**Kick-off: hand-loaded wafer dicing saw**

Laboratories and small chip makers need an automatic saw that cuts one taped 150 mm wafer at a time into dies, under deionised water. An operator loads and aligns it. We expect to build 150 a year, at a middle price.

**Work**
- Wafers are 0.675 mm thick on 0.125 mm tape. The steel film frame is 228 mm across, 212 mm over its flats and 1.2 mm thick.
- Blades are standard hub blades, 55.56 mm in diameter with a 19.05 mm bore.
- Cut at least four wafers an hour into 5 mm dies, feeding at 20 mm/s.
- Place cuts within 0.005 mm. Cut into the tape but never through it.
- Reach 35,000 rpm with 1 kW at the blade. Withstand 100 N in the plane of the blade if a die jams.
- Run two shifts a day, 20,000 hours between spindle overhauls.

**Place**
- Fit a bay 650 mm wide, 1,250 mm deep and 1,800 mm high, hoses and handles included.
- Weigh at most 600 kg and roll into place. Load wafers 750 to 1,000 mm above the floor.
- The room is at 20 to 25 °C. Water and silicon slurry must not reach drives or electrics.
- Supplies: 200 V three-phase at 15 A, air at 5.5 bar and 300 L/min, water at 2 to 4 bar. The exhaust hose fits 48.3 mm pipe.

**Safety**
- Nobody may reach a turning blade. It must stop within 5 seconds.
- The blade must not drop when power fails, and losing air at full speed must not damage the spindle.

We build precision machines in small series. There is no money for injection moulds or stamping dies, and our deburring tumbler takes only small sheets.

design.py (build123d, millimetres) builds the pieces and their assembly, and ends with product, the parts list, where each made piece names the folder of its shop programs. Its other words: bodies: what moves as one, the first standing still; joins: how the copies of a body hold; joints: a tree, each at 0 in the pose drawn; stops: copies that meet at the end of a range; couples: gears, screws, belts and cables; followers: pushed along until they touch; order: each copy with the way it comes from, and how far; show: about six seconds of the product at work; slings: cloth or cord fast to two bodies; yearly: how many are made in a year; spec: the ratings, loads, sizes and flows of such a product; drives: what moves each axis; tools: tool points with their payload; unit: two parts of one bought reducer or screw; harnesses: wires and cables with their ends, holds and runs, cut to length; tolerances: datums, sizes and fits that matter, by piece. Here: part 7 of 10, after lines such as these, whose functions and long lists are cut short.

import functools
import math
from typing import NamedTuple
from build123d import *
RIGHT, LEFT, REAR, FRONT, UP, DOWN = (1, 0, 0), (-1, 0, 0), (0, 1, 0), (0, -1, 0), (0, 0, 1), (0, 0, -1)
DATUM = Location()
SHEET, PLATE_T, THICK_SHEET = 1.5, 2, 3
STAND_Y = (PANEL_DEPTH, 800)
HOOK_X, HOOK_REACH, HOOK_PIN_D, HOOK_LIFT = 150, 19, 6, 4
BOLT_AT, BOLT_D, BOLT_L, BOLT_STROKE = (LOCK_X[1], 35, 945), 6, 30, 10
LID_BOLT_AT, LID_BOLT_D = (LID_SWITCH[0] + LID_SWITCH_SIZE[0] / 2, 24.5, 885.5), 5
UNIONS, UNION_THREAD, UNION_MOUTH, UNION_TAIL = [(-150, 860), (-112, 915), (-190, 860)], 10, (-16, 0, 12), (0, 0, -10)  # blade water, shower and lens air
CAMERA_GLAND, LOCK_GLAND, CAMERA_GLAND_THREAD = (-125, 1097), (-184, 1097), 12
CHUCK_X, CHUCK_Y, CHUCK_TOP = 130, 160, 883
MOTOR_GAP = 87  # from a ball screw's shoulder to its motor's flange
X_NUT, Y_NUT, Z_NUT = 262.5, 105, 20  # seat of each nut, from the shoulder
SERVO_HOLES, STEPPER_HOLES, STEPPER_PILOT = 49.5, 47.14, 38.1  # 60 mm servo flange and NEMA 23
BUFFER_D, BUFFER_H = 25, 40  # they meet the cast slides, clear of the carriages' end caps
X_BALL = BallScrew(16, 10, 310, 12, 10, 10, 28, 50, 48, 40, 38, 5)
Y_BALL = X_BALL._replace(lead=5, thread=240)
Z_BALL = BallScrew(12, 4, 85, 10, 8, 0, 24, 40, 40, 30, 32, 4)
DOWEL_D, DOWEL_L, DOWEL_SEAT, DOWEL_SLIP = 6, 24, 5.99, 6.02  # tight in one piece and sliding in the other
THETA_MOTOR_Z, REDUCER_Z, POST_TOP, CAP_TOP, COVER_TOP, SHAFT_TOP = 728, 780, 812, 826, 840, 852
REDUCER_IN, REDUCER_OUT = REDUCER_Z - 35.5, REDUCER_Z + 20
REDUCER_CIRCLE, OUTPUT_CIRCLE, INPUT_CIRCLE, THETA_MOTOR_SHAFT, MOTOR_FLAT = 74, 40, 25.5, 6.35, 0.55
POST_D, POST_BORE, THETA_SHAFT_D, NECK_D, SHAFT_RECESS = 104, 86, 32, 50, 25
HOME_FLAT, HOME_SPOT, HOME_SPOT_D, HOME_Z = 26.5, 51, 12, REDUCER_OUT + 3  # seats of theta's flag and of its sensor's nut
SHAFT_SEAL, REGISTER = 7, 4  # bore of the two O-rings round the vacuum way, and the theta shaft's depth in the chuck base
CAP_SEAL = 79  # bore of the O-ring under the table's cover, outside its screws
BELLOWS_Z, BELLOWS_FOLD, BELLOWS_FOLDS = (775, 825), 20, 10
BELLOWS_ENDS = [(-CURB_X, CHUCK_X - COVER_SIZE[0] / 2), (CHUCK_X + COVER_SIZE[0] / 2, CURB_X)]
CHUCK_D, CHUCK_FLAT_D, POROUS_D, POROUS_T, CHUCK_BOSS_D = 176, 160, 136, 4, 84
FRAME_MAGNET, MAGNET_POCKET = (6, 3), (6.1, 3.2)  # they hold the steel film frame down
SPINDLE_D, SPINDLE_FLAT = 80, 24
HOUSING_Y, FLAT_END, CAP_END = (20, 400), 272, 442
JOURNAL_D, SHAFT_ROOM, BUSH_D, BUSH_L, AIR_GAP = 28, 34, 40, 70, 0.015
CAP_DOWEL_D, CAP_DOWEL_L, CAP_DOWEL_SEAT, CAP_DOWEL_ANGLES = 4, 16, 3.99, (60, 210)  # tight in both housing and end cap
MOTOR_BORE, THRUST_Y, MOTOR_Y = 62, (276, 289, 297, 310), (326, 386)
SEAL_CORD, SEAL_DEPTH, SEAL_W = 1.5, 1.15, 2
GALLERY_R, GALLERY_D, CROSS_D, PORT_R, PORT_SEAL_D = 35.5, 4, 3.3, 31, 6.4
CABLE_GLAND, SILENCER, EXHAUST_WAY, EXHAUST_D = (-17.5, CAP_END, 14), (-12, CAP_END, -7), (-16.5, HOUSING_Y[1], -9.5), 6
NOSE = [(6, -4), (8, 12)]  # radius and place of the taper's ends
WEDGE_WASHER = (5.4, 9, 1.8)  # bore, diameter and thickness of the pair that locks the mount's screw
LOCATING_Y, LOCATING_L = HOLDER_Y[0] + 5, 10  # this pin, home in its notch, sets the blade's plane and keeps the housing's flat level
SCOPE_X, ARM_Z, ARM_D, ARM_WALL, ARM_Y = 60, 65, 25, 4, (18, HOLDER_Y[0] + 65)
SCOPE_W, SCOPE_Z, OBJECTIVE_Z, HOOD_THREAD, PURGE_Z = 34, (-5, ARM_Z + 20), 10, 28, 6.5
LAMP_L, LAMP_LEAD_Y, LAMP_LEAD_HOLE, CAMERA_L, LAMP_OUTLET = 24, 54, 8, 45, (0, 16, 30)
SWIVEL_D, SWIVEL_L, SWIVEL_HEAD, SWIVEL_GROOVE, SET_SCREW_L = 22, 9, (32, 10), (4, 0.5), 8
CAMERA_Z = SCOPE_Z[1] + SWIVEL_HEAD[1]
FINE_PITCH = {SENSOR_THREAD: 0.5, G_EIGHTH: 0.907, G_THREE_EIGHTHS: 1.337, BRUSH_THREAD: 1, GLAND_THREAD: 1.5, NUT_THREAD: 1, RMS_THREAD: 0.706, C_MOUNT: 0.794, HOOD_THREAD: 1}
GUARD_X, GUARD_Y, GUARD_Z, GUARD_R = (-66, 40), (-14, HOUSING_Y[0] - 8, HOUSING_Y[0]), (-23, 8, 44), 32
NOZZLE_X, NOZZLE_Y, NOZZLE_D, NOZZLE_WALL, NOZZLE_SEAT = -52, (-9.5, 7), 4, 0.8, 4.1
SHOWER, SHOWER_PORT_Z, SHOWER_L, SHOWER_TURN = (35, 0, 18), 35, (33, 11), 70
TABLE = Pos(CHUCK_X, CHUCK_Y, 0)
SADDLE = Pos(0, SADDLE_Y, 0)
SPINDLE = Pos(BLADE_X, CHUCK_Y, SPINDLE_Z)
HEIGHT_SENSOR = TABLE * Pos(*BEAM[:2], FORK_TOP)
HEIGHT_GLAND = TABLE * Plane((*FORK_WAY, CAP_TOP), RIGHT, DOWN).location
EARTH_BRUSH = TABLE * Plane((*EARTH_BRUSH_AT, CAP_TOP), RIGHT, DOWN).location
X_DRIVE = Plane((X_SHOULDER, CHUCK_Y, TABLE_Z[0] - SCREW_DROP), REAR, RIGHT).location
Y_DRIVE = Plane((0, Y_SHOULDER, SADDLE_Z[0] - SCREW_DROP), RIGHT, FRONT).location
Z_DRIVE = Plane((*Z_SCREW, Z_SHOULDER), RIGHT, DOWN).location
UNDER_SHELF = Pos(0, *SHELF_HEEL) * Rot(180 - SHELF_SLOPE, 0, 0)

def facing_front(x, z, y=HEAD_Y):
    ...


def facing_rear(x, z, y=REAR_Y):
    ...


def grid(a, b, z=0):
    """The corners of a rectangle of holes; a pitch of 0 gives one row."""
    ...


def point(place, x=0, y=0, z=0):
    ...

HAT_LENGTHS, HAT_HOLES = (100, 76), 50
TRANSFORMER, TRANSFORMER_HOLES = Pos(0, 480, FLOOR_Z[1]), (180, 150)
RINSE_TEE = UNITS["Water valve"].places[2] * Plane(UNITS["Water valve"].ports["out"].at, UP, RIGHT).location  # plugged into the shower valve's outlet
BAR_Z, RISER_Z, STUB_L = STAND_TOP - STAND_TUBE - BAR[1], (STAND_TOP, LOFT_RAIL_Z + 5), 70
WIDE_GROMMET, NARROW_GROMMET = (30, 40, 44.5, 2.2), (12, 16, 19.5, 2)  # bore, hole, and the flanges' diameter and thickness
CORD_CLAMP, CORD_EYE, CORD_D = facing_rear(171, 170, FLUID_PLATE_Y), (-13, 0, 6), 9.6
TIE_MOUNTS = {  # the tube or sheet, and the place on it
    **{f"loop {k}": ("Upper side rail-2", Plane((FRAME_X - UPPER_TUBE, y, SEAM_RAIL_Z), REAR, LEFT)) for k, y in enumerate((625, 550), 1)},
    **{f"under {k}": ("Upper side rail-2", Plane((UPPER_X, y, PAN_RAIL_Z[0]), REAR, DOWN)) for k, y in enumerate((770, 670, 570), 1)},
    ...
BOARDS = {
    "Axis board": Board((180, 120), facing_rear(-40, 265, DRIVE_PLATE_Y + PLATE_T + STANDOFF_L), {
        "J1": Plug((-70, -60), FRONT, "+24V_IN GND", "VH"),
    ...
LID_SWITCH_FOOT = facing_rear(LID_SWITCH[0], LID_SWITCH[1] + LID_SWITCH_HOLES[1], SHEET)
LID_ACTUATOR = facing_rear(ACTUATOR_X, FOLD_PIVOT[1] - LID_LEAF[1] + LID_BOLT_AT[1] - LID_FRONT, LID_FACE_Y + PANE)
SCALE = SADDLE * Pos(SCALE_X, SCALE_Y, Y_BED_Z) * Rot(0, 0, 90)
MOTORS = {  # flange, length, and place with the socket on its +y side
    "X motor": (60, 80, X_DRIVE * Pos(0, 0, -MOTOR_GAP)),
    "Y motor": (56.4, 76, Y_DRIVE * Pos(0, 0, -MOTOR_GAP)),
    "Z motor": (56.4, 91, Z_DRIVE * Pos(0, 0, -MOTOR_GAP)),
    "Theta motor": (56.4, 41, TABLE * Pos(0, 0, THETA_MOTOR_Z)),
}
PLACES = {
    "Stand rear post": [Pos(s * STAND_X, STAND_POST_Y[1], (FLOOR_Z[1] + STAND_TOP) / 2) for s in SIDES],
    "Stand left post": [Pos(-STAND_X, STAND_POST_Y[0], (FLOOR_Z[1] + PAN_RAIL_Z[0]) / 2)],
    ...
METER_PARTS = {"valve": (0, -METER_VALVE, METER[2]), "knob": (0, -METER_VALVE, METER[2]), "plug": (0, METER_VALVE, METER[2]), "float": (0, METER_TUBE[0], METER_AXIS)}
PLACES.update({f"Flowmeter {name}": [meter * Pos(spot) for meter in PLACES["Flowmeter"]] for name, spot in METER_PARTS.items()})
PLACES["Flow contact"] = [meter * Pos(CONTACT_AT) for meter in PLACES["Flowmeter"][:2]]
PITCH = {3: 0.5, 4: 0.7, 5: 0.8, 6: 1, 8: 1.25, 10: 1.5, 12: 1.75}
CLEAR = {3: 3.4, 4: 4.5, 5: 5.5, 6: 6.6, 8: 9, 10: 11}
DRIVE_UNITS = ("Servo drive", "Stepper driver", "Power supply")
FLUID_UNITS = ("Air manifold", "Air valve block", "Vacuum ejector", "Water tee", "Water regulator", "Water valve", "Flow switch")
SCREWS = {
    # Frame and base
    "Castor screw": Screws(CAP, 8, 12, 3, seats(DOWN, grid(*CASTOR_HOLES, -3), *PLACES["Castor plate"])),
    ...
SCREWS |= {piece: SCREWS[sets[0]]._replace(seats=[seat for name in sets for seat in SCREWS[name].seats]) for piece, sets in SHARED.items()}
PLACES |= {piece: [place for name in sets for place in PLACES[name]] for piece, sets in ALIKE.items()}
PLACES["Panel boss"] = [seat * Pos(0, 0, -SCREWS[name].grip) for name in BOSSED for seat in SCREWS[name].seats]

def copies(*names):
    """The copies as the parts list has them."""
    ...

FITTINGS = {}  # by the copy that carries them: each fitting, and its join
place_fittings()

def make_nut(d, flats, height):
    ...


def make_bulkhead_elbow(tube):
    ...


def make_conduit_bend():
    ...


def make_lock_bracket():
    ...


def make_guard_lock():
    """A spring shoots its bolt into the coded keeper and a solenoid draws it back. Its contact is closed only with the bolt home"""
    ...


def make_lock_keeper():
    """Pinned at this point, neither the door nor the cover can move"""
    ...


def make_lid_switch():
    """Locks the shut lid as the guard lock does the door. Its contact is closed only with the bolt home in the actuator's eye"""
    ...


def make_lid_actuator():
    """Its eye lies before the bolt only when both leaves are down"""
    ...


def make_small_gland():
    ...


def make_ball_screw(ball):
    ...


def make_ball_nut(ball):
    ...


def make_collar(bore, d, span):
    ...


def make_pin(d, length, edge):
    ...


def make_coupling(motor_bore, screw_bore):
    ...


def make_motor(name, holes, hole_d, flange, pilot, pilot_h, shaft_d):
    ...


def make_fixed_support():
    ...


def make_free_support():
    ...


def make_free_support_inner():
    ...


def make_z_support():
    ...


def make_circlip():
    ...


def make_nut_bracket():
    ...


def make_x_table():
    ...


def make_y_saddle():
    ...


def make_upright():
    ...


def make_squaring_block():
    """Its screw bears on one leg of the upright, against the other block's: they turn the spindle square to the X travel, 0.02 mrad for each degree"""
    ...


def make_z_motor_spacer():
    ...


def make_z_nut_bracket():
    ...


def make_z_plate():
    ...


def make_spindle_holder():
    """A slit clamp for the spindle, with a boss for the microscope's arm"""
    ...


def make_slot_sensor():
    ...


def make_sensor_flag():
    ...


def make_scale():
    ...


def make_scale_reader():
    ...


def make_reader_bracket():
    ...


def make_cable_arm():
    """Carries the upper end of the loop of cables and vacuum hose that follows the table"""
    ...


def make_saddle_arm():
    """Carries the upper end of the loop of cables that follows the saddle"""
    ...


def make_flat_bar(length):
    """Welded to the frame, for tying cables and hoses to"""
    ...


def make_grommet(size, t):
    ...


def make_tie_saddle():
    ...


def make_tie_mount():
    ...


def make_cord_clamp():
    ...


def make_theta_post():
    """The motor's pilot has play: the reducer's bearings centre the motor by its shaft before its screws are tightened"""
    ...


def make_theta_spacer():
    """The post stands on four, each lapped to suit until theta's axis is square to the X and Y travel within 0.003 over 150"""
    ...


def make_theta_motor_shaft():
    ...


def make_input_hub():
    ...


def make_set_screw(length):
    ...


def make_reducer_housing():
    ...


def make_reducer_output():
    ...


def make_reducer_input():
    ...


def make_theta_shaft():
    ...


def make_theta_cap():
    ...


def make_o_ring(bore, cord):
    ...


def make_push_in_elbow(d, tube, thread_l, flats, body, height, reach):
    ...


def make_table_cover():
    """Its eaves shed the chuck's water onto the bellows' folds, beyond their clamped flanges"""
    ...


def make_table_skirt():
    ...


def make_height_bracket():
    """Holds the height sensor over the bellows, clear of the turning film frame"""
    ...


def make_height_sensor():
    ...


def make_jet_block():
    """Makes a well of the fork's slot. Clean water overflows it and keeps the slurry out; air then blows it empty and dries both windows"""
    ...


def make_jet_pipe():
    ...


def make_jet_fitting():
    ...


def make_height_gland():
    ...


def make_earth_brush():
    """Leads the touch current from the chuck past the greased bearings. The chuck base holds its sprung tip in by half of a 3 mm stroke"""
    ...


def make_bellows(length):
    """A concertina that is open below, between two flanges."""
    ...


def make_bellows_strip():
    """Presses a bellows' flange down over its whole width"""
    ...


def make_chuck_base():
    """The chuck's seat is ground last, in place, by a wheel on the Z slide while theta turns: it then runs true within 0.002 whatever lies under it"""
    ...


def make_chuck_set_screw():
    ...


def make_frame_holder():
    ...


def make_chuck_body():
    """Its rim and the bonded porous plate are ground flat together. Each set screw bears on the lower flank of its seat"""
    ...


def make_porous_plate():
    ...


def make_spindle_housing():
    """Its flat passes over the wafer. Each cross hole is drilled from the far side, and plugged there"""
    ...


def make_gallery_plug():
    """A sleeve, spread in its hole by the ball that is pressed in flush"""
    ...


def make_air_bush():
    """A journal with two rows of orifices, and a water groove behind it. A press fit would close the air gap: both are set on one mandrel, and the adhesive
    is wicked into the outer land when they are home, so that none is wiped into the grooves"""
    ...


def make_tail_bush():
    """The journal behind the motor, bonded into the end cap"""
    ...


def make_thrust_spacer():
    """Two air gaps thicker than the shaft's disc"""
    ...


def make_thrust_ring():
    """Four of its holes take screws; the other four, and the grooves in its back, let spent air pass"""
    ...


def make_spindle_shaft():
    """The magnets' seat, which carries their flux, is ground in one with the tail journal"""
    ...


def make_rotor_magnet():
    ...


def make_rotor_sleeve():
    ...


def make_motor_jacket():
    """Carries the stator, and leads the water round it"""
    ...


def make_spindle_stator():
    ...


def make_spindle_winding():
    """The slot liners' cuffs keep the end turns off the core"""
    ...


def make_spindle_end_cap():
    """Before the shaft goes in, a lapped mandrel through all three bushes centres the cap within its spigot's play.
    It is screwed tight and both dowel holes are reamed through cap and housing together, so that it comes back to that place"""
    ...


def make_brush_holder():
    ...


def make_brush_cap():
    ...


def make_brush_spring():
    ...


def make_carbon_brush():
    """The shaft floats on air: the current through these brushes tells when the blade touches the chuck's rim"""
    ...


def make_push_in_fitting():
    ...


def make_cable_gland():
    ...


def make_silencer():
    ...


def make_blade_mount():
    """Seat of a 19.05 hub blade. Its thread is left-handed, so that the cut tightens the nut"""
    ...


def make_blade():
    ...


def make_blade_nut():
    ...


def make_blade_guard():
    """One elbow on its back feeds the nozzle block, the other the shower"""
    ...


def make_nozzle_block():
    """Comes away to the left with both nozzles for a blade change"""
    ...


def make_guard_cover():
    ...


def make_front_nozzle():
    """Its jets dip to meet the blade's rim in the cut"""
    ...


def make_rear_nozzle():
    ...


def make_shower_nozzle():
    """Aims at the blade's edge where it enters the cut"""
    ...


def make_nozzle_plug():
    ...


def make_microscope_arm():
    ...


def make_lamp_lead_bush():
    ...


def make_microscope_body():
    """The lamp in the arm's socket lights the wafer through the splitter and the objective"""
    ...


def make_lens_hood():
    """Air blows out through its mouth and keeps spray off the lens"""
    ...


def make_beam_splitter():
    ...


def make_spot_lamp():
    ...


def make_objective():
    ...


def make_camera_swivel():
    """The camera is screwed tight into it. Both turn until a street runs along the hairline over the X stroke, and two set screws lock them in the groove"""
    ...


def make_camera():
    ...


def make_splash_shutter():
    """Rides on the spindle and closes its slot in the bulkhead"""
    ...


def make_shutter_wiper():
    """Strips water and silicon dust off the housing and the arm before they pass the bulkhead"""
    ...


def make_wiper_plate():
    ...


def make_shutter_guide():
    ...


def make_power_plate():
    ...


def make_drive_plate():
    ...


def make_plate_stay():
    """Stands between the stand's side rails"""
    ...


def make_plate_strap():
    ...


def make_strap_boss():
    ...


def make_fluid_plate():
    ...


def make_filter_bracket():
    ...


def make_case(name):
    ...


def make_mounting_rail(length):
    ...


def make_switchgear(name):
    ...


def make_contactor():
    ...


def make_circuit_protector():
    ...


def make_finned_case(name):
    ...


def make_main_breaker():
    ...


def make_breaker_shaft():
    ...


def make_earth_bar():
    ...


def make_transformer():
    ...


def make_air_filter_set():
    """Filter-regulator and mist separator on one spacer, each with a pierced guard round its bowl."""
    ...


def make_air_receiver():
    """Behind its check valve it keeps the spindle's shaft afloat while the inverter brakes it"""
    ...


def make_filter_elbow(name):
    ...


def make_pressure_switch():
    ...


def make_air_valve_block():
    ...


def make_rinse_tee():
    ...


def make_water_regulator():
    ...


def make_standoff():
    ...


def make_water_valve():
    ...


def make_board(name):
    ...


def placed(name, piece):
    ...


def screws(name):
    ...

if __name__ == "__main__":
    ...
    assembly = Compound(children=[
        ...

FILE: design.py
        *placed("Stop buffer", make_collar(CLEAR[10], BUFFER_D, (0, BUFFER_H))),  # Stop buffer
        X_DRIVE * make_ball_screw(X_BALL),  # X ball screw-1
        PLACES["Nut bracket"][0] * make_ball_nut(X_BALL),  # X ball nut-1
        Y_DRIVE * make_ball_screw(Y_BALL),  # Y ball screw-1
        PLACES["Nut bracket"][1] * make_ball_nut(Y_BALL),  # Y ball nut-1
        Z_DRIVE * make_ball_screw(Z_BALL),  # Z ball screw-1
        Z_DRIVE * Pos(0, 0, Z_NUT) * make_ball_nut(Z_BALL),  # Z ball nut-1
        *placed("Fixed support", make_fixed_support()),  # Fixed support
        *placed("Fixed support inner", make_collar(X_BALL.journal, 19.8, (-34, 0))),  # Fixed support inner
        *placed("Bearing lock nut", make_collar(X_BALL.journal, 19, (-40, -34))),  # Bearing lock nut
        *placed("Free support", make_free_support()),  # Free support
        *placed("Free support inner", make_free_support_inner()),  # Free support inner
        Z_DRIVE * make_z_support(),  # Z support-1
        Z_DRIVE * make_collar(Z_BALL.journal, 17, (-31, 0)),  # Z support inner-1
        Z_DRIVE * make_collar(Z_BALL.journal, 16, (-39, -31)),  # Z lock nut-1
        X_DRIVE * make_coupling(14, X_BALL.drive_end),  # X coupling-1
        Y_DRIVE * make_coupling(8, Y_BALL.drive_end),  # Y coupling-1
        Z_DRIVE * make_coupling(8, Z_BALL.drive_end),  # Z coupling-1
        MOTORS["X motor"][2] * make_motor("X motor", SERVO_HOLES, 5.5, 7.5, 50, 3, 14),  # X motor-1
        X_DRIVE * Pos(0, 0, -MOTOR_GAP) * make_collar(0, 14, (-30, 30)),  # X motor shaft-1
        MOTORS["Y motor"][2] * make_motor("Y motor", STEPPER_HOLES, 5.1, 5, STEPPER_PILOT, 1.6, 8),  # Y motor-1
        Y_DRIVE * Pos(0, 0, -MOTOR_GAP) * make_collar(0, 8, (-30, 21)),  # Y motor shaft-1
        MOTORS["Z motor"][2] * make_motor("Z motor", STEPPER_HOLES, 5.1, 5, STEPPER_PILOT, 1.6, 8),  # Z motor-1
        Z_DRIVE * Pos(0, 0, -MOTOR_GAP) * make_collar(0, 8, (-30, 21)),  # Z motor shaft-1
        *placed("Nut bracket", make_nut_bracket()),  # Nut bracket
        *placed("Circlip", make_circlip()),  # Circlip
        *placed("Slot sensor", make_slot_sensor()),  # Slot sensor
        *placed("Sensor flag", make_sensor_flag()),  # Sensor flag
        SCALE * make_scale(),  # Scale-1
        SCALE * make_scale_reader(),  # Scale reader-1
        SADDLE * make_reader_bracket(),  # Reader bracket-1
        TABLE * make_cable_arm(),  # Cable arm-1
        *placed("Tie saddle", make_tie_saddle()),  # Tie saddle
        *placed("Tie mount", make_tie_mount()),  # Tie mount
        CORD_CLAMP * make_cord_clamp(),  # Cord clamp-1
        TABLE * make_x_table(),  # X table-1
        SADDLE * make_y_saddle(),  # Y saddle-1
        SADDLE * make_upright(),  # Upright-1
        *placed("Dowel", make_pin(DOWEL_D, DOWEL_L, 0.6)),  # Dowel
        *placed("Squaring block", make_squaring_block()),  # Squaring block
        Z_DRIVE * make_z_motor_spacer(),  # Z motor spacer-1
        Z_DRIVE * make_z_nut_bracket(),  # Z nut bracket-1
        SPINDLE * make_z_plate(),  # Z plate-1
        SPINDLE * make_spindle_holder(),  # Spindle holder-1
        TABLE * make_theta_post(),  # Theta post-1
        *placed("Theta spacer", make_theta_spacer()),  # Theta spacer
        MOTORS["Theta motor"][2] * make_motor("Theta motor", STEPPER_HOLES, 5.1, 5, STEPPER_PILOT, 1.6, THETA_MOTOR_SHAFT),  # Theta motor-1
        TABLE * Pos(0, 0, THETA_MOTOR_Z) * make_theta_motor_shaft(),  # Theta motor shaft-1
        TABLE * make_input_hub(),  # Input hub-1
        TABLE * facing_rear(0, REDUCER_IN - 4, THETA_MOTOR_SHAFT / 2 - MOTOR_FLAT + 10) * make_set_screw(10),  # Hub set screw-1
        TABLE * facing_rear(0, HOME_Z, HOME_FLAT + 3.7) * make_collar(0, 5, (0, 25)),  # Theta sensor-1
        TABLE * facing_rear(0, HOME_Z, HOME_SPOT) * make_nut(5, 7, 2.5),  # Theta sensor nut-1
        TABLE * Pos(0, 0, REDUCER_Z) * make_reducer_housing(),  # Reducer housing-1
        TABLE * Pos(0, 0, REDUCER_Z) * make_reducer_output(),  # Reducer output-1
        TABLE * Pos(0, 0, REDUCER_Z) * make_reducer_input(),  # Reducer input-1
        TABLE * make_theta_shaft(),  # Theta shaft-1
        TABLE * make_theta_cap(),  # Theta cap-1
        *placed("Gallery O-ring", make_o_ring(THETA_SHAFT_D, 2)),  # Gallery O-ring
        *placed("Shaft O-ring", make_o_ring(SHAFT_SEAL, SEAL_CORD)),  # Shaft O-ring
        TABLE * Pos(0, 0, CAP_TOP - SEAL_DEPTH / 2) * make_o_ring(CAP_SEAL, SEAL_CORD),  # Cap O-ring-1
        *placed("Air elbow", make_push_in_elbow(5, 4, 4, 8, 10.5, 12, 18.5)),  # Air elbow
        TABLE * make_table_cover(),  # Table cover-1
        *placed("Table skirt", make_table_skirt()),  # Table skirt
        TABLE * make_height_bracket(),  # Height bracket-1
        HEIGHT_SENSOR * make_height_sensor(),  # Height sensor-1
        HEIGHT_GLAND * make_height_gland(),  # Height gland-1
        TABLE * make_jet_block(),  # Jet block-1
        *placed("Jet pipe", make_jet_pipe()),  # Jet pipe
        *placed("Jet fitting", make_jet_fitting()),  # Jet fitting
        EARTH_BRUSH * make_earth_brush(),  # Earth brush-1
        Pos(BELLOWS_ENDS[0][0], CHUCK_Y, BELLOWS_Z[0]) * make_bellows(BELLOWS_ENDS[0][1] - BELLOWS_ENDS[0][0]),  # Left bellows-1
        Pos(BELLOWS_ENDS[1][0], CHUCK_Y, BELLOWS_Z[0]) * make_bellows(BELLOWS_ENDS[1][1] - BELLOWS_ENDS[1][0]),  # Right bellows-1
        *placed("Bellows strip", make_bellows_strip()),  # Bellows strip
        TABLE * make_chuck_base(),  # Chuck base-1
        TABLE * make_frame_holder(),  # Frame holder-1
        *placed("Frame pin", make_pin(3, 8, 0.3)),  # Frame pin
        *placed("Frame magnet", make_pin(*FRAME_MAGNET, 0.15)),  # Frame magnet
        TABLE * make_chuck_body(),  # Chuck body-1
        *placed("Chuck set screw", make_chuck_set_screw()),  # Chuck set screw
        TABLE * Pos(0, 0, CHUCK_TOP - POROUS_T) * make_porous_plate(),  # Porous plate-1
        SPINDLE * make_spindle_housing(),  # Spindle housing-1
        *placed("Gallery plug", make_gallery_plug()),  # Gallery plug

        *placed("Air bush", make_air_bush()),  # Air bush
        *placed("Bush O-ring", make_o_ring(BUSH_D - 2.5, SEAL_CORD)),  # Bush O-ring
        SPINDLE * facing_rear(0, 0, THRUST_Y[1]) * make_thrust_spacer(),  # Thrust spacer-1
        *placed("Thrust ring", make_thrust_ring()),  # Thrust ring
        *placed("Bore O-ring", make_o_ring(MOTOR_BORE - 2.5, SEAL_CORD)),  # Bore O-ring
        SPINDLE * make_motor_jacket(),  # Motor jacket-1
        SPINDLE * make_spindle_shaft(),  # Spindle shaft-1
        *placed("Rotor magnet", make_rotor_magnet()),  # Rotor magnet
        SPINDLE * make_rotor_sleeve(),  # Rotor sleeve-1
        SPINDLE * make_spindle_stator(),  # Spindle stator-1
        SPINDLE * make_spindle_winding(),  # Spindle winding-1
        SPINDLE * make_spindle_end_cap(),  # Spindle end cap-1
        SPINDLE * facing_rear(0, 0, HOUSING_Y[1]) * make_tail_bush(),  # Tail bush-1
        *placed("End cap dowel", make_pin(CAP_DOWEL_D, CAP_DOWEL_L, 0.4)),  # End cap dowel
        SPINDLE * Pos(0, LOCATING_Y, -SPINDLE_D / 2 - LOCATING_L / 2) * make_pin(DOWEL_D, LOCATING_L, 0.6),  # Locating pin-1
        *placed("Port O-ring", make_o_ring(GALLERY_D, 1)),  # Port O-ring
        *placed("Spindle fitting", make_push_in_fitting()),  # Spindle fitting
        SPINDLE * Plane(CABLE_GLAND, LEFT, REAR).location * make_cable_gland(),  # Spindle gland-1
        SPINDLE * Plane(SILENCER, LEFT, REAR).location * make_silencer(),  # Silencer-1
        *placed("Brush holder", make_brush_holder()),  # Brush holder
        *placed("Brush cap", make_brush_cap()),  # Brush cap
        *placed("Brush spring", make_brush_spring()),  # Brush spring
        *placed("Carbon brush", make_carbon_brush()),  # Carbon brush
        SPINDLE * make_blade_mount(),  # Blade mount-1
        SPINDLE * facing_front(0, 0, NOSE[0][1] - 4) * make_collar(*WEDGE_WASHER[:2], (0, WEDGE_WASHER[2])),  # Mount lock washer-1
        SPINDLE * make_blade(),  # Blade-1
        SPINDLE * make_blade_nut(),  # Blade nut-1
        SPINDLE * make_blade_guard(),  # Blade guard-1
        SPINDLE * make_nozzle_block(),  # Nozzle block-1
        SPINDLE * make_guard_cover(),  # Guard cover-1
        SPINDLE * facing_rear(NOZZLE_X, 0, GUARD_Y[1] - 0.375) * make_o_ring(6, 1),  # Nozzle O-ring-1
        SPINDLE * Pos(NOZZLE_X, NOZZLE_Y[0], 0) * make_front_nozzle(),  # Front nozzle-1
        SPINDLE * Pos(NOZZLE_X, NOZZLE_Y[1], 0) * make_rear_nozzle(),  # Rear nozzle-1
        *placed("Nozzle plug", make_nozzle_plug()),  # Nozzle plug
        SPINDLE * Pos(SHOWER) * make_shower_nozzle(),  # Shower nozzle-1
        *placed("Water elbow", make_push_in_elbow(6, 6, 5, 10, 12.8, 13, 21)),  # Water elbow
        SPINDLE * Pos(SCOPE_X, 0, ARM_Z) * make_microscope_arm(),  # Microscope arm-1
        SPINDLE * Pos(SCOPE_X, LAMP_LEAD_Y, ARM_Z + ARM_D / 2) * make_lamp_lead_bush(),  # Lamp lead bush-1
        SPINDLE * make_microscope_body(),  # Microscope body-1
        SPINDLE * Pos(SCOPE_X, 0, OBJECTIVE_Z) * make_objective(),  # Objective-1
        SPINDLE * Pos(SCOPE_X, 0, SCOPE_Z[0]) * make_lens_hood(),  # Lens hood-1
        SPINDLE * Pos(SCOPE_X, 0, ARM_Z) * make_beam_splitter(),  # Beam splitter-1
        SPINDLE * facing_rear(SCOPE_X, ARM_Z, ARM_Y[0]) * make_spot_lamp(),  # Spot lamp-1
        SPINDLE * Pos(SCOPE_X, 0, SCOPE_Z[1]) * make_camera_swivel(),  # Camera swivel-1
        *placed("Small set screw", make_set_screw(SET_SCREW_L)),  # Small set screw
        SPINDLE * Pos(SCOPE_X, 0, CAMERA_Z) * make_camera(),  # Camera-1
        SPINDLE * make_splash_shutter(),  # Splash shutter-1
        SPINDLE * make_shutter_wiper(),  # Shutter wiper-1
        SPINDLE * make_wiper_plate(),  # Wiper plate-1
        *placed("Shutter guide", make_shutter_guide()),  # Shutter guide
        DATUM * make_power_plate(),  # Power plate-1
        DATUM * make_drive_plate(),  # Drive plate-1
        *placed("Plate stay", make_plate_stay()),  # Plate stay
        *placed("Plate strap", make_plate_strap()),  # Plate strap
        *placed("Strap boss", make_strap_boss()),  # Strap boss
        DATUM * make_fluid_plate(),  # Fluid plate-1
        *placed("Main breaker", make_main_breaker()),  # Main breaker
        PLACES["Main breaker"][0] * make_breaker_shaft(),  # Breaker shaft-1
        *placed("Mounting rail", make_mounting_rail(HAT_LENGTHS[0])),  # Mounting rail
        *placed("Short mounting rail", make_mounting_rail(HAT_LENGTHS[1])),  # Short mounting rail
        *placed("Contactor", make_contactor()),  # Contactor
        *placed("Circuit protector", make_circuit_protector()),  # Circuit protector
        *placed("Terminal block", make_switchgear("Terminal block")),  # Terminal block
        *placed("Earth bar", make_earth_bar()),  # Earth bar
        *placed("Spindle inverter", make_finned_case("Spindle inverter")),  # Spindle inverter
        *placed("Brake resistor", make_case("Brake resistor")),  # Brake resistor
        *placed("Servo drive", make_finned_case("Servo drive")),  # Servo drive
        *placed("Stepper driver", make_finned_case("Stepper driver")),  # Stepper driver
        *placed("Power supply", make_finned_case("Power supply")),  # Power supply
        TRANSFORMER * make_transformer(),  # Transformer-1
        *placed("Air filter set", make_air_filter_set()),  # Air filter set
        *placed("Air receiver", make_air_receiver()),  # Air receiver
        *placed("Inlet elbow", make_filter_elbow("Inlet")),  # Inlet elbow
        *placed("Outlet elbow", make_filter_elbow("Outlet")),  # Outlet elbow
        *placed("Air valve block", make_air_valve_block()),  # Air valve block
        *placed("Vacuum ejector", make_case("Vacuum ejector")),  # Vacuum ejector
        *placed("Pressure switch", make_pressure_switch()),  # Pressure switch
        *placed("Water valve", make_water_valve()),  # Water valve
        *placed("Water regulator", make_water_regulator()),  # Water regulator
        *placed("Water tee", make_case("Water tee")),  # Water tee
        RINSE_TEE * make_rinse_tee(),  # Rinse tee-1
        *placed("Flow switch", make_case("Flow switch")),  # Flow switch
        *placed("Air manifold", make_case("Air manifold")),  # Air manifold
        DATUM * make_filter_bracket(),  # Filter bracket-1
        BOARDS["Axis board"].place * make_board("Axis board"),  # Axis board-1
        BOARDS["Panel board"].place * make_board("Panel board"),  # Panel board-1
        BOARDS["Processor board"].place * make_board("Processor board"),  # Processor board-1
        *placed("Standoff", make_standoff()),  # Standoff
        *placed("Cable bar", make_flat_bar(STAND_Y[1] - STAND_Y[0])),  # Cable bar
        *placed("Cable riser", make_flat_bar(RISER_Z[1] - RISER_Z[0])),  # Cable riser
        *placed("Cable stub", make_flat_bar(STUB_L)),  # Cable stub
        SADDLE * make_saddle_arm(),  # Saddle arm-1
        *placed("Loft grommet", make_grommet(WIDE_GROMMET, THICK_SHEET)),  # Loft grommet
        *placed("Plate grommet", make_grommet(WIDE_GROMMET, PLATE_T)),  # Plate grommet
        *placed("Wire grommet", make_grommet(NARROW_GROMMET, PLATE_T)),  # Wire grommet
        *placed("Conduit bend", make_conduit_bend()),  # Conduit bend
        *placed("Water union", make_bulkhead_elbow(6)),  # Water union
        *placed("Air union", make_bulkhead_elbow(4)),  # Air union
        *placed("Union nut", make_nut(UNION_THREAD, 14, 3)),  # Union nut
        *placed("Small gland", make_small_gland()),  # Small gland
        *placed("Gland nut", make_nut(CAMERA_GLAND_THREAD, 15, 2.8)),  # Gland nut
        DATUM * make_lock_bracket(),  # Lock bracket-1
        DATUM * make_guard_lock(),  # Guard lock-1
        Plane(BOLT_AT, z_dir=LEFT).location * make_pin(BOLT_D, BOLT_L, 1),  # Guard lock bolt-1
        DATUM * make_lock_keeper(),  # Lock keeper-1
        LID_SWITCH_FOOT * make_lid_switch(),  # Lid switch-1
        Plane(LID_BOLT_AT, z_dir=LEFT).location * make_pin(LID_BOLT_D, BOLT_L, 1),  # Lid switch bolt-1
        LID_ACTUATOR * make_lid_actuator(),  # Lid actuator-1
        *screws("Floor screw"),  # Floor screw
        *screws("Base screw"),  # Base screw
        *screws("Frame screw"),  # Frame screw
        *screws("Small slide screw"),  # Small slide screw
        *screws("Bed screw"),  # Bed screw
        *screws("Slide screw"),  # Slide screw
        *screws("Buffer screw"),  # Buffer screw
        *screws("Support screw"),  # Support screw
        *screws("Nut bracket screw"),  # Nut bracket screw
        *screws("Flange screw"),  # Flange screw
        *screws("Upright screw"),  # Upright screw
        *screws("Z motor screw"),  # Z motor screw
        *screws("Bracket screw"),  # Bracket screw
        *screws("Flag screw"),  # Flag screw
        *screws("Sensor screw"),  # Sensor screw
        *screws("Linear scale screw"),  # Linear scale screw
        *screws("Tie arm screw"),  # Tie arm screw
        *screws("Fitting screw"),  # Fitting screw
        *screws("Theta flag screw"),  # Theta flag screw
        *screws("Thrust screw"),  # Thrust screw
        *screws("Theta post screw"),  # Theta post screw
        *screws("Gear unit screw"),  # Gear unit screw
        *screws("Theta shaft screw"),  # Theta shaft screw
        *screws("Splash screw"),  # Splash screw
        *screws("Height sensor screw"),  # Height sensor screw
        *screws("Table screw"),  # Table screw
        *screws("Long chamber screw"),  # Long chamber screw
        *screws("Panel screw"),  # Panel screw
        *screws("Chuck base screw"),  # Chuck base screw
        *screws("Frame holder screw"),  # Frame holder screw
        *screws("Holder screw"),  # Holder screw
        *screws("Holder clamp screw"),  # Holder clamp screw
        *screws("End cap screw"),  # End cap screw
        *screws("Mount screw"),  # Mount screw
        *screws("Long splash screw"),  # Long splash screw
        *screws("Arm screw"),  # Arm screw
        *screws("Short chamber screw"),  # Short chamber screw
        *screws("Small panel screw"),  # Small panel screw
        *screws("Nut plate screw"),  # Nut plate screw
        *screws("Long panel screw"),  # Long panel screw
        *screws("Side panel screw"),  # Side panel screw
        *screws("Head screw"),  # Head screw
        *screws("Breaker plate screw"),  # Breaker plate screw
        *screws("Mounting screw"),  # Mounting screw
        *screws("Long mounting screw"),  # Long mounting screw
    ])


# ---- Materials and finishes
FRAME = ("mild steel S235", "#c4c1b3 paint")
CREAM = ("steel DC01", "#d3cfbd paint")
BLACK = ("steel DC01", "#232427 paint")
PLATE = ("steel DC01", "zinc steel")
STAINLESS = ("stainless steel 304", "brushed stainless steel")
BLACK_STAINLESS = ("stainless steel 304", "#232427 paint")
TURNED = ("stainless steel 304", "stainless steel")
STEEL = ("steel C45", "blackened steel")
IRON = ("cast iron GJL-300", "black paint")
ALUMINIUM = ("aluminium 6061-T6", "aluminium")
BLACK_ALUMINIUM = ("aluminium 6061-T6", "black anodised aluminium")
BRONZE = ("bronze CuSn12", "bronze")
CORE = ("electrical steel M270-35A", "grey steel")
AMBER = ("acrylic", "#74480a clear plastic")
CLEAR_SHEET = ("acrylic", "clear")
ACETAL = ("acetal (POM)", "dark grey plastic")
PVC = ("PVC", "#3c3c3e plastic")
RUBBER = ("rubber EPDM", "black rubber")
LAMINATE = ("FR4", "green plastic")

# ---- Bought units of more than one piece
CASTOR = "heavy swivel castor, top plate 77 x 67, 75 x 32 nylon, 300 kg"
FOOT = "levelling foot M16 x 100, base 80 with damping pad, 800 kg"
FLOWMETER = "float flowmeter with needle valve, water 0.2 to 3 L/min"
LAMP = "pilot lamp 16 mm, LED 24 V"
KEY_SWITCH = "key switch 19 mm, off-on-start, with two keys"
SELECTOR = "selector switch 16 mm, two positions"
DIMMER = "potentiometer 10 k with knob"
STOP_BUTTON = "emergency stop button 22 mm, 38 mm head, twist release, 2 NC"
LIGHT_TOWER = "light tower 30 mm, three tiers, 24 V 3 W"
MAIN_BREAKER = "moulded-case breaker 3-pole 15 A with operating shaft"
BREAKER_HANDLE = "breaker-mounted rotary handle with detents and door interlock"
AIR_GAUGE = "back-entry pressure gauge 40, 0 to 10 bar, G1/8, with push-in socket"
DRAIN_FITTING = "PVC bulkhead hose elbow 32 with nut"
KEYPAD = "membrane keypad 283 x 108, self-adhesive"
AIR_ELBOW = "bulkhead push-in elbow 6 mm with nut"
COVER_HINGE = "torque hinge 40 x 34, 1.5 N m, stainless"
GUARD_LOCK = "solenoid guard lock with monitored bolt 6, stroke 10, power to unlock, IP67, 24 V 3 W"
LID_LOCK = "solenoid guard lock with coded head and monitored bolt 5, stroke 10, power to unlock, IP67, 24 V 3 W, with lead and gasket"
LID_HINGE = "loose pin hinge 48 x 34, stainless"
SHELF_HINGE = "weld-on barrel hinge 6 x 26"
BELLOWS = "bellows way cover 220 x 50, 10 folds with PVC stiffeners, 46 to 326 long"
X_GUIDE_SET = "profile rail and carriage 15, standard, 410 long, 11.4 kN"
Y_GUIDE_SET = "profile rail and carriage 20, standard, 440 long, 17.8 kN"
Z_GUIDE_SET = "profile rail and carriage 15, standard, 220 long, 11.4 kN"
X_BALL_SET = "ground ball screw and nut 16 x 10, thread 310 long, 10.8 kN"
Y_BALL_SET = "ground ball screw and nut 16 x 5, thread 240 long, 13.5 kN"
Z_BALL_SET = "ground ball screw and nut 12 x 4, thread 85 long, 8.8 kN"
BK12 = "fixed screw support BK12, block 60 x 43, axis 25 high"
BF12 = "free screw support BF12, block 60 x 43, axis 25 high"
FK10 = "fixed screw support FK10, flange 52, pilot 34"
X_MOTOR = "AC servo motor 60 flange, 0.2 kW, 3000 rpm, with encoder"
Y_MOTOR = "NEMA stepper motor 23, 56 x 76, shaft 8, 1.9 N m"
Z_MOTOR = "NEMA stepper motor 23, 56 x 56, shaft 8, 1.2 N m, with spring brake 1 N m"
THETA_MOTOR = "NEMA stepper motor 23, 56 x 41, shaft 6.35, 0.55 N m"
REDUCER = "strain wave reducer, hollow unit 17, 100 to 1, 24 N m, bore 19"
LINEAR_SCALE = "linear scale slim, measures 220, 0.1 micron, absolute"
HOME_SENSOR = "inductive sensor M5 x 25, flush, 1.5 mm, PNP 24 V, with lead and nut"
BRUSH = "sensing carbon 4 x 4 x 12 with spring, for a 12 mm shaft"
BRUSH_HOLDER = "screw-in holder for a 4 x 4 carbon, with terminal cap"


def made(folder, stock, **more):
    return {"folder": folder, "material": stock[0], "finish": stock[1], **more}


def bought(name, material=None, finish=None, grams=None, threads=None, **more):
    entry = {"bought": name, "material": material, "finish": finish, "grams": grams, "threads": threads, **more}
    return {key: value for key, value in entry.items() if value}


def thread(d, pitch, start, end, male=True):
    return [{"male": male, "d": d, "pitch": pitch, "from": [0, 0, start], "to": [0, 0, end]}]


def tapped_at(d, points, way, depth):
    return [{"male": False, "d": d, "pitch": PITCH[d], "from": list(p), "to": list(Vector(p) + Vector(way) * depth)} for p in points]


def pipe_port(d, mouth, depth):
    return {"male": False, "d": d, "pitch": FINE_PITCH[d], "from": point(mouth), "to": point(mouth, z=-depth)}


def carriage_threads(guide):
    return tapped_at(guide.screw, grid(*guide.holes, guide.height), DOWN, guide.deep)


def joined(how, one, *others):
    return [[other, one, how] for other in copies(*others)]


def paired(how, ones, others):
    return [[a, b, how] for a, b in zip(copies(ones), copies(others), strict=True)]


def fitted(*names):
    """Copies and groups; a copy that carries fittings comes from the bench with them."""
    return [f"@fitted {copy}" if copy in FITTINGS else copy for name in names for copy in ([name] if name[0] == "@" else copies(name))]


def put(way, travel, *names):
    return {"put": fitted(*names), "from": list(way), "travel": travel}


def along(path, *names, **more):
    return {"put": fitted(*names), "path": [list(move) for move in path], **more}


def axis_of(place):
    return [round(v, 6) for v in Plane(place).z_dir]


def outward(travel, *names):
    """Steps for screws and bosses, each along its own axis."""
    steps = {}
    for copy in copies(*names):
        piece, _, number = copy.rpartition("-")
        way = axis_of((SCREWS[piece].seats if piece in SCREWS else PLACES[piece])[int(number) - 1])
        steps.setdefault((piece, *way), {"put": [], "from": way, "travel": travel or SCREWS[piece].length + 1})["put"].append(copy)
    return list(steps.values())


def screw_in(*names):
    return outward(0, *names)


def singly(steps):
    return [{**step, "put": [copy]} for step in steps for copy in step["put"]]


def group(name, first, *steps):
    return {"group": name, "steps": [{"put": fitted(*first.split(" + "))}, *steps]}


def screw_drive(axis, n, way):
    """A level ball screw with its nut, bracket and supports, then its coupling and motor; way points from the motor along the screw."""
    back = [-v for v in way]
    fours, twos = f"-{4 * n - 3}..{4 * n}", f"-{2 * n - 1}..{2 * n}"
    return [
        group(f"{axis} screw", f"{axis} ball screw + {axis} ball nut", put(way, 200, f"Nut bracket-{n}"), *screw_in("Ball nut screw" + fours),
              put(back, 60, f"Fixed support-{n}", f"Fixed support inner-{n}"), put(back, 25, f"Bearing lock nut-{n}"), put(way, 25, f"Free support-{n}", f"Free support inner-{n}"), put(way, 10, f"Circlip-{n}")),
        put(UP, 120, f"@{axis} screw"), *screw_in("Fixed support screw" + fours, "Free support screw" + twos),
        put(back, 60, f"{axis} coupling"), put(back, 60, f"{axis} motor", f"{axis} motor shaft"), *screw_in(f"{axis} motor screw"),
    ]


JOINS = [
    *([fitting, host, join] for host, fittings in FITTINGS.items() for fitting, join in fittings.items()),  # the nuts are pressed until the sheet flows into their shanks' grooves
    # Stand, MIG welded
    *joined("weld", "Floor plate-1", "Stand left post", "Stand right post", "Stand rear post", "Stand lower rail", "Stand cross rail-1,2"),
    *joined("weld", "Stand left post-1", "Stand upper rail-1", "Stand cross rail-3", "Pan rail", "Meter tab", "Panel boss-1,3"),
    *joined("weld", "Stand right post-1", "Stand upper rail-2", "Stand cross rail-3", "Pan rail", "Panel boss-5,7"),
    *joined("weld", "Stand rear post-1", "Stand upper rail-1", "Stand cross rail-4", "Panel boss-2"),
    *joined("weld", "Stand rear post-2", "Stand upper rail-2", "Stand cross rail-4", "Panel boss-6"),
    *joined("weld", "Stand cross rail-5", "Stand upper rail", "Base pad-1,3"),
    *joined("weld", "Stand cross rail-4", "Base pad-2,4", "Panel boss-27,28"),
    *joined("weld", "Stand cross rail-2", "Panel boss-25,26"),
    *joined("weld", "Stand cross rail-1", "Panel pin-1,2"),
    *joined("weld", "Pan rail-1", "Latch keeper-1"),
    *(join for bar in copies("Cable bar") for join in joined("weld", bar, "Stand cross rail-3..5")),
    *joined("weld", "Stand cross rail-5", "Cable stub"),
    *joined("weld", "Drip shield-1", "Stand upper rail"),
    *paired("weld", "Plate stay", "Stand lower rail"),
    *paired("weld", "Plate stay", "Stand upper rail"),
    # Upper frame, MIG welded
    *joined("weld", "Sill-1", "Upper post-1,3", "Upper cross rail-1", "Drain tab"),
    *joined("weld", "Sill-2", "Upper post-2,4", "Upper cross rail-1"),
    *joined("weld", "Upper post-1", "Upper side rail-1,3", "Upper cross rail-5", "Panel boss-9,17,18"),
    *joined("weld", "Upper post-2", "Upper side rail-2,4", "Upper cross rail-5", "Panel boss-13,19"),
    *joined("weld", "Upper post-3", "Upper side rail-1,3", "Upper cross rail-2,3", "Panel boss-4,10", "Duct plate spacer"),
    *joined("weld", "Upper post-4", "Upper side rail-2,4", "Upper cross rail-2,3", "Panel boss-8,14"),
    *joined("weld", "Upper side rail-3", "Head post-1,3", "Loft plate"),
    *joined("weld", "Upper side rail-4", "Head post-2,4", "Loft plate"),
    *joined("weld", "Top rail-1", "Head post-1,3", "Upper cross rail-4,6"),
    *joined("weld", "Top rail-2", "Head post-2,4", "Upper cross rail-4,6"),
    *paired("weld", "Panel boss-11,15,12,16", "Head post"),
    *paired("weld", "Strap boss", "Head post-3,4"),
    *joined("weld", "Upper cross rail-1", "Panel pin-3,4"),
    *joined("weld", "Upper cross rail-2", "Panel pin-5,6", "Latch keeper-2"),
    *joined("weld", "Upper cross rail-3", "Gauge tab"),
    *joined("weld", "Upper cross rail-4", "Upper latch keeper"),
    *joined("weld", "Upper cross rail-6", "Panel boss-20..22"),
    *joined("weld", "Duct plate spacer-1", "Duct plate"),
    *(join for bar in copies("Cable riser") for join in joined("weld", bar, "Upper cross rail-1..3")),
    *joined("weld", "Filter bracket-1", "Upper cross rail-1,2"),
    *joined("weld", "Screen stand-1", "Panel boss-23,24"),
    # Chamber and shelf, TIG welded
    *joined("weld", "Pan-1", "Curb side", "Curb end", "Drain stub", "Bulkhead", "Chamber left side", "Chamber right side", "Hood pillar", "Shelf hinge", "Conduit bend", "Lid seat"),
    *joined("weld", "Chamber right side-1", "Lid seat"),
    *joined("weld", "Bulkhead-1", "Chamber left side", "Chamber right side", "Hood pillar", "Hood beam", "Partition", "Duct stub", "Lid ledge"),
    *joined("weld", "Chamber left side-1", "Hood pillar"),
    *joined("weld", "Hood pillar-1", "Lock bracket"),
    *joined("weld", "Curb side-1", "Curb side-2"),
    *paired("weld", "Glide rail", "Curb side"),
    *joined("weld", "Shelf-1", "Shelf end", "Shelf floor"),
    *joined("weld", "Shelf floor-1", "Shelf end", "Shelf hinge socket"),
    *paired("weld", "Shelf nut bar", "Shelf end"),
    # Panels, spot and tack welded
    *joined("weld", "Front panel-1", "Panel hook-1,2", "Lock tab"),
    *joined("weld", "Lower rear panel-1", "Panel hook-3,4"),
    *joined("weld", "Upper rear panel-1", "Panel hook-5,6"),
    *joined("weld", "Head panel-1", "Meter bracket", "Card bay"),
    *joined("weld", "Meter box-1", "Meter box left side", "Meter box right side"),  # seal-welded
    *joined("glue", "Meter box-1", "Hose collar", "Leak sensor"),
    *joined("snap", "Meter box right side-1", "Wire grommet-5"),
    *joined("snap", "Front panel-1", "Panel latch-1"),
    *joined("snap", "Lower rear panel-1", "Panel latch-2"),
    *joined("snap", "Upper rear panel-1", "Panel latch-3"),
    *joined("clamp", "Head panel-1", "Blanking plug", "Vacuum switch"),
    *joined("glue", "Window tape-1", "Head panel", "Screen window"),
    *joined("glue", "Shelf-1", "Keypad"),
    *joined("glue", "Hood pillar-1", "Cover seal"),
    *joined("glue", "Lid rear leaf-1", "Lid strike"),
    *joined("glue", "Shelf floor-1", "Hose hanger"),
    *joined("snap", "Flap pin-1", "Flap clip"),
    # Hoses and electrics
    *joined("glue", "Duct plate-1", "Duct spigot"),
    *joined("clamp", "Duct hose-1", "Duct clip"),
    *joined("clamp", "Duct spigot-1", "Spigot clip"),
    *joined("clamp", "Drain hose-1", "Drain clip"),
    *joined("press", "Duct hose-1", "Duct stub", "Duct spigot"),  # both hoses are pushed on, and gripped by their clips
    *joined("press", "Drain hose-1", "Drain stub", "Drain elbow"),
    *joined("press", "Coiled hose-1", "Air outlet", "Air gun"),  # held by the collets of push-in fittings
    *joined("press", "Water valve-3", "Rinse tee"),  # held by the collet of the valve's outlet
    *joined("snap", "Loft plate-1", "Loft grommet"),
    *joined("snap", "Drive plate-1", "Plate grommet-1..4"),
    *joined("snap", "Fluid plate-1", "Plate grommet-5"),
    *joined("snap", "Power plate-1", "Wire grommet-1,2"),
    *joined("snap", "Pan rail-1", "Wire grommet-3,4"),
    *joined("snap", "Mounting rail-1", "Contactor-1,4"),
    *joined("snap", "Mounting rail-2", "Contactor-2,3"),
    *joined("snap", "Mounting rail-3", "Terminal block"),
    *joined("snap", "Short mounting rail-1", "Circuit protector"),
    *([f"Tie mount-{k}", tube, "glue"] for k, (tube, _) in enumerate(TIE_MOUNTS.values(), 1)),
    # Drives, chuck and spindle
    *(join for axis in "XYZ" for join in joined("clamp", f"{axis} coupling-1", f"{axis} ball screw", f"{axis} motor shaft")),
    *joined("press", "X ball screw-1", "Free support inner-1"),
    *joined("press", "Y ball screw-1", "Free support inner-2"),
    *joined("press", "Y saddle-1", "Upright dowel", "Saddle dowel"),
    *joined("press", "Spindle holder-1", "Holder dowel"),
    *joined("press", "Frame holder-1", "Frame pin"),
    *joined("glue", "Frame holder-1", "Frame magnet"),
    *joined("glue", "Chuck body-1", "Porous plate"),
    *joined("braze", "Jet block-1", "Jet pipe"),
    *joined("glue", "Table cover-1", "Jet pipe"),
    *paired("snap", "Circlip-1", "X ball screw"),
    *paired("snap", "Circlip-2", "Y ball screw"),
    *joined("glue", "Spindle housing-1", "Air bush"),
    *joined("glue", "Motor jacket-1", "Spindle stator"),
    *joined("glue", "Spindle end cap-1", "Tail bush"),
    *joined("press", "Spindle housing-1", "Gallery plug", "Locating pin", "End cap dowel"),
    *joined("press", "Spindle end cap-1", "End cap dowel"),
    *joined("glue", "Spindle shaft-1", "Rotor magnet"),
    *joined("glue", "Rotor sleeve-1", "Rotor magnet"),
    *joined("glue", "Spindle stator-1", "Spindle winding"),  # impregnated with resin
    *joined("clamp", "Spindle holder-1", "Spindle housing"),
    *joined("braze", "Nozzle block-1", "Front nozzle", "Rear nozzle"),
    *joined("braze", "Front nozzle-1", "Nozzle plug-1"),
    *joined("braze", "Rear nozzle-1", "Nozzle plug-2"),
    *joined("glue", "Blade guard-1", "Shower nozzle"),
    *joined("glue", "Microscope body-1", "Beam splitter"),
    *joined("press", "Microscope arm-1", "Lamp lead bush"),
]

SHELF_OUT = axis_of(UNDER_SHELF)
OVER_THE_RIM = [(0, 0, 56), (250, 0, 0)]
UNHOOK = [(0, 0, HOOK_LIFT), (0, 120, 0)]
ORDER = [
    *({"group": f"fitted {host}", "steps": [{"put": [host]}, *outward(12, *fittings)]} for host, fittings in FITTINGS.items()),
    # Stand
    {"put": copies("Floor plate")},
    put(UP, 50, "Stand left post", "Stand right post", "Stand rear post"), put(UP, 50, "Stand lower rail"), put(UP, 50, "Stand cross rail-1,2"),
    put(UP, 50, "Plate stay"), put(UP, 50, "Stand upper rail"), put(UP, 50, "Stand cross rail-3..5"), put(UP, 30, "Pan rail", "Base pad", "Drip shield", "Panel pin-1,2"),
    put(FRONT, 30, "Latch keeper-1", "Meter tab"), put(DOWN, 20, "Cable bar"), put(REAR, 20, "Cable stub"), *outward(15, "Panel boss-1..3,5..7,25..28"),
    put(DOWN, 30, "Castor plate", "Castor fork", "Castor wheel"), *singly(screw_in("Castor screw")),
    *(step for k in range(1, 5) for step in (group(f"foot {k}", f"Levelling foot-{k} + Foot base-{k} + Foot pad-{k}", put(UP, 60, f"Foot nut-{k}")), put(DOWN, 40, f"@foot {k}"))), along([(0, 0, 60), (-120, 0, 0)], "Foot nut-5,6"), along([(0, 0, 60), (120, 0, 0)], "Foot nut-7,8"),
    along([(0, 0, 45), (400, 0, 0)], "Transformer"), along([(0, 0, 60), (-200, 0, 0)], "Transformer screw-1,2"), along([(0, 0, 60), (200, 0, 0)], "Transformer screw-3,4"),
    along([(0, 0, 45), (400, 0, 0)], "Air receiver"), *screw_in("Receiver screw"),
    group("drives", "Drive plate", put(FRONT, 10, "Plate grommet-1..4"), put(FRONT, 30, *DRIVE_UNITS), *screw_in("Drive unit screw"), put(REAR, 10, "Standoff-1..4"), put(REAR, 20, "Axis board"), *screw_in("Board screw-1..4")),
    along([(0, 0, 55), (0, -330, 0)], "@drives"), along([(0, 0, 60), (-160, 0, 0)], "Drive plate screw-1"), along([(0, 0, 60), (160, 0, 0)], "Drive plate screw-2"), *screw_in("Stay screw"),
    group("fluids", "Fluid plate", put(REAR, 30, *FLUID_UNITS, "Plate grommet-5", "Tie saddle-15,16"), *screw_in("Fluid unit screw", "Tie saddle screw-15,16"), put(UP, 15, "Rinse tee")), put(REAR, 50, "@fluids"), *screw_in("Fluid plate screw"),
    put(REAR, 20, "Cord clamp"), *screw_in("Cord clamp screw"), put(DOWN, 10, "Wire grommet-3,4"),
    put(FRONT, 30, "Flowmeter-3", *(f"Flowmeter {name}-3" for name in METER_PARTS)), *screw_in("Flowmeter screw-5,6"),
    # Base, X and Y
    put(UP, 300, "Base"), *screw_in("Base screw"),
    put(UP, 30, "X rail", "Y rail"), *screw_in("X rail screw", "Y rail screw"), put(RIGHT, 200, "X carriage"), put(REAR, 360, "Y carriage"),
    put(UP, 30, "Stop buffer-1..4"), *screw_in("Buffer screw-1..4"),
    *screw_drive("X", 1, RIGHT), *screw_drive("Y", 2, FRONT),
    put(UP, 30, "Slot sensor-1..6", "Tie saddle-1..4"), put(UP, 30, "Scale", "Scale reader"), *screw_in("Sensor screw-1..12", "Tie saddle screw-1..4", "Scale screw"), put(UP, 30, "Reader bracket"), *screw_in("Reader screw"),
    group("saddle", "Y saddle", put(DOWN, 20, "Saddle dowel")), put(UP, 50, "X table", "@saddle"), *screw_in("X carriage screw", "Y carriage screw", "Nut bracket screw", "Reader bracket screw"),
    put(UP, 60, "Sensor flag-1,2", "Cable arm"), *screw_in("Flag screw-1..4", "Cable arm screw"),
    # Theta
    group("reducer", "Reducer housing + Reducer output + Reducer input", put(DOWN, 20, "Input hub"), *screw_in("Input hub screw")),
    group("theta shaft", "Theta shaft", *screw_in("Theta flag screw")),
    group("theta", "Theta post", put(UP, 90, "@reducer"), *screw_in("Reducer screw"), put(DOWN, 80, "Theta motor", "Theta motor shaft"), *screw_in("Theta motor screw"),
          put(REAR, 55, "Hub set screw"), put(UP, 30, "@theta shaft"), *screw_in("Theta shaft screw"), put(REAR, 30, "Theta sensor", "Theta sensor nut"),
          put(REAR, 10, "Tie saddle-17"), *screw_in("Tie saddle screw-17")),
    put(UP, 10, "Theta spacer"), put(UP, 50, "@theta"), *screw_in("Theta post screw"),  # a test disc on the shaft is clocked along X and Y, and the spacers are lapped to suit
    group("theta cap", "Theta cap", put(UP, 40, "Gallery O-ring", "Cap O-ring")), put(UP, 50, "@theta cap"), *screw_in("Theta cap screw"),
    # Upright and Z
    put(UP, 15, "Upright dowel"), put(UP, 50, "Upright"), *singly(screw_in("Upright screw")),
    *(group(f"squaring {k}", f"Squaring block-{k}", *screw_in(f"Squaring screw-{k}")) for k in (1, 2)), put(UP, 20, "@squaring 1", "@squaring 2"), *screw_in("Squaring block screw"),
    put(FRONT, 30, "Z rail"), *screw_in("Z rail screw"), put(UP, 200, "Z carriage"), put(FRONT, 30, "Stop buffer-5,6"), *screw_in("Buffer screw-5,6"),
    put(FRONT, 30, "Slot sensor-7..9"), put(REAR, 50, "Saddle arm"), *screw_in("Sensor screw-13..18", "Saddle arm screw"),
    group("Z screw", "Z ball screw + Z ball nut", put(DOWN, 80, "Z nut bracket"), *screw_in("Z nut screw")), along([(0, 0, -55), (0, -80, 0)], "@Z screw"),
    put(UP, 60, "Z support", "Z support inner"), *screw_in("Z support screw"), put(UP, 30, "Z lock nut"), put(UP, 30, "Z coupling"),
    put(UP, 160, "Z motor spacer"), put(UP, 120, "Z motor", "Z motor shaft"), *screw_in("Z motor screw"),
    group("holder", "Spindle holder", put(REAR, 15, "Holder dowel")),

    group("Z slide", "Z plate", put(FRONT, 30, "@holder"), *screw_in("Holder screw")), put(FRONT, 50, "@Z slide"), *screw_in("Z carriage screw", "Z bracket screw"),
    put(FRONT, 60, "Sensor flag-3"), *screw_in("Flag screw-5,6"),
    # Upper frame
    group("upper frame", "Upper cross rail-1", put(UP, 40, "Sill"), put(UP, 40, "Upper post"), put(UP, 40, "Upper side rail"), put(UP, 40, "Upper cross rail-2,3,5"),
          put(UP, 40, "Loft plate"), put(UP, 40, "Head post"), put(UP, 40, "Top rail"), put(UP, 40, "Upper cross rail-4,6"), put(UP, 20, "Panel pin-3..6"),
          put(REAR, 40, "Latch keeper-2", "Upper latch keeper", "Gauge tab", "Drain tab", "Duct plate spacer"), put(REAR, 30, "Duct plate"), *outward(15, "Panel boss-4,8..22"),
          along([(0, -30, 0), (0, 0, -660)], "Cable riser"), put(FRONT, 30, "Filter bracket"), put(FRONT, 30, "Strap boss"), put(FRONT, 100, "Drain elbow"), put(REAR, 90, "Drain nut"),
          put(UP, 10, "Loft grommet", "Tie saddle-10..12", "Earth bar-2"), put(DOWN, 10, "Tie saddle-5..9"), *screw_in("Tie saddle screw-5..12", "Earth bar screw-3,4"), *singly(outward(10, "Tie mount-1..9", "Tie mount-13"))),
    put(UP, 650, "@upper frame"), *singly(outward(45, "Sill screw")),
    # Chamber and shelf
    group("shelf", "Shelf", put(LEFT, 20, "Shelf end-1"), put(RIGHT, 20, "Shelf end-2"), put(REAR, 20, "Shelf nut bar"), put(SHELF_OUT, 20, "Shelf floor"), put(REAR, 20, "Shelf hinge", "Shelf hinge socket"),
          put(SHELF_OUT, 20, "Air outlet"), put([-v for v in SHELF_OUT], 15, "Air outlet nut")),
    group("pillar", "Hood pillar", put(REAR, 20, "Lock bracket")),
    group("chamber", "Pan", *singly([put(UP, 40, "Curb side")]), put(UP, 40, "Curb end", "Glide rail"), put(DOWN, 20, "Drain stub"), along([(0, 5, 5), (0, 20, 40)], "Conduit bend"), put(REAR, 30, "Bulkhead"), put(REAR, 20, "Duct stub"), put(FRONT, 20, "Lid ledge"),
          put(LEFT, 20, "Chamber left side"), put(RIGHT, 20, "Chamber right side"), put(UP, 30, "@pillar", "Partition"), put(UP, 20, "Hood beam", "Lid seat"),
          put(FRONT, 30, "@shelf"), *outward(40, "Shelf screw"), *screw_in("Shelf nose screw")),
    along([(0, 0, 2), (0, -8, 0), (0, 0, 28), (0, -17, 0), (0, 0, 300)], "@chamber"), along([(0, -40, 0), (60, 0, 0)], "Bulkhead screw-1,2"), *outward(40, "Bulkhead screw-3"),
    put(REAR, 70, "Duct spigot"), put(REAR, 70, "Spigot clip"), {"put": copies("Duct hose"), "in_place": "threaded"}, {"put": copies("Duct clip"), "along": "Duct hose-1"},
    {"put": copies("Drain hose"), "in_place": "threaded"}, {"put": copies("Drain clip"), "along": "Drain hose-1"},
    put(REAR, 10, "Air elbow-1"), put(REAR, 30, "Air gauge"), put(FRONT, 20, "Gauge socket"),
    group("filters", "Air filter set", put(UP, 10, "Pressure switch"), *outward(10, "Inlet elbow", "Outlet elbow")), put(REAR, 100, "@filters"), *screw_in("Filter set screw"),
    along([(0, -120, 0), (30, 0, 0), (0, 0, 350)], "Water union", "Air union"), along([(0, 60, 0), (-200, 0, 0)], "Union nut"),
    put(FRONT, 15, "Camera gland", "Lock gland"), along([(0, 60, 0), (-200, 0, 0)], "Gland nut"), along([(0, 30, 0), (0, 0, 250)], "Lid switch", "Lid switch bolt"), along([(0, 40, 0), (0, 0, 250)], "Lid switch screw"),
    *singly(outward(8, "Tie mount-10,11")), along([(0, 0, -8), (60, 0, 0), (0, 0, 60)], "Tie mount-12"),
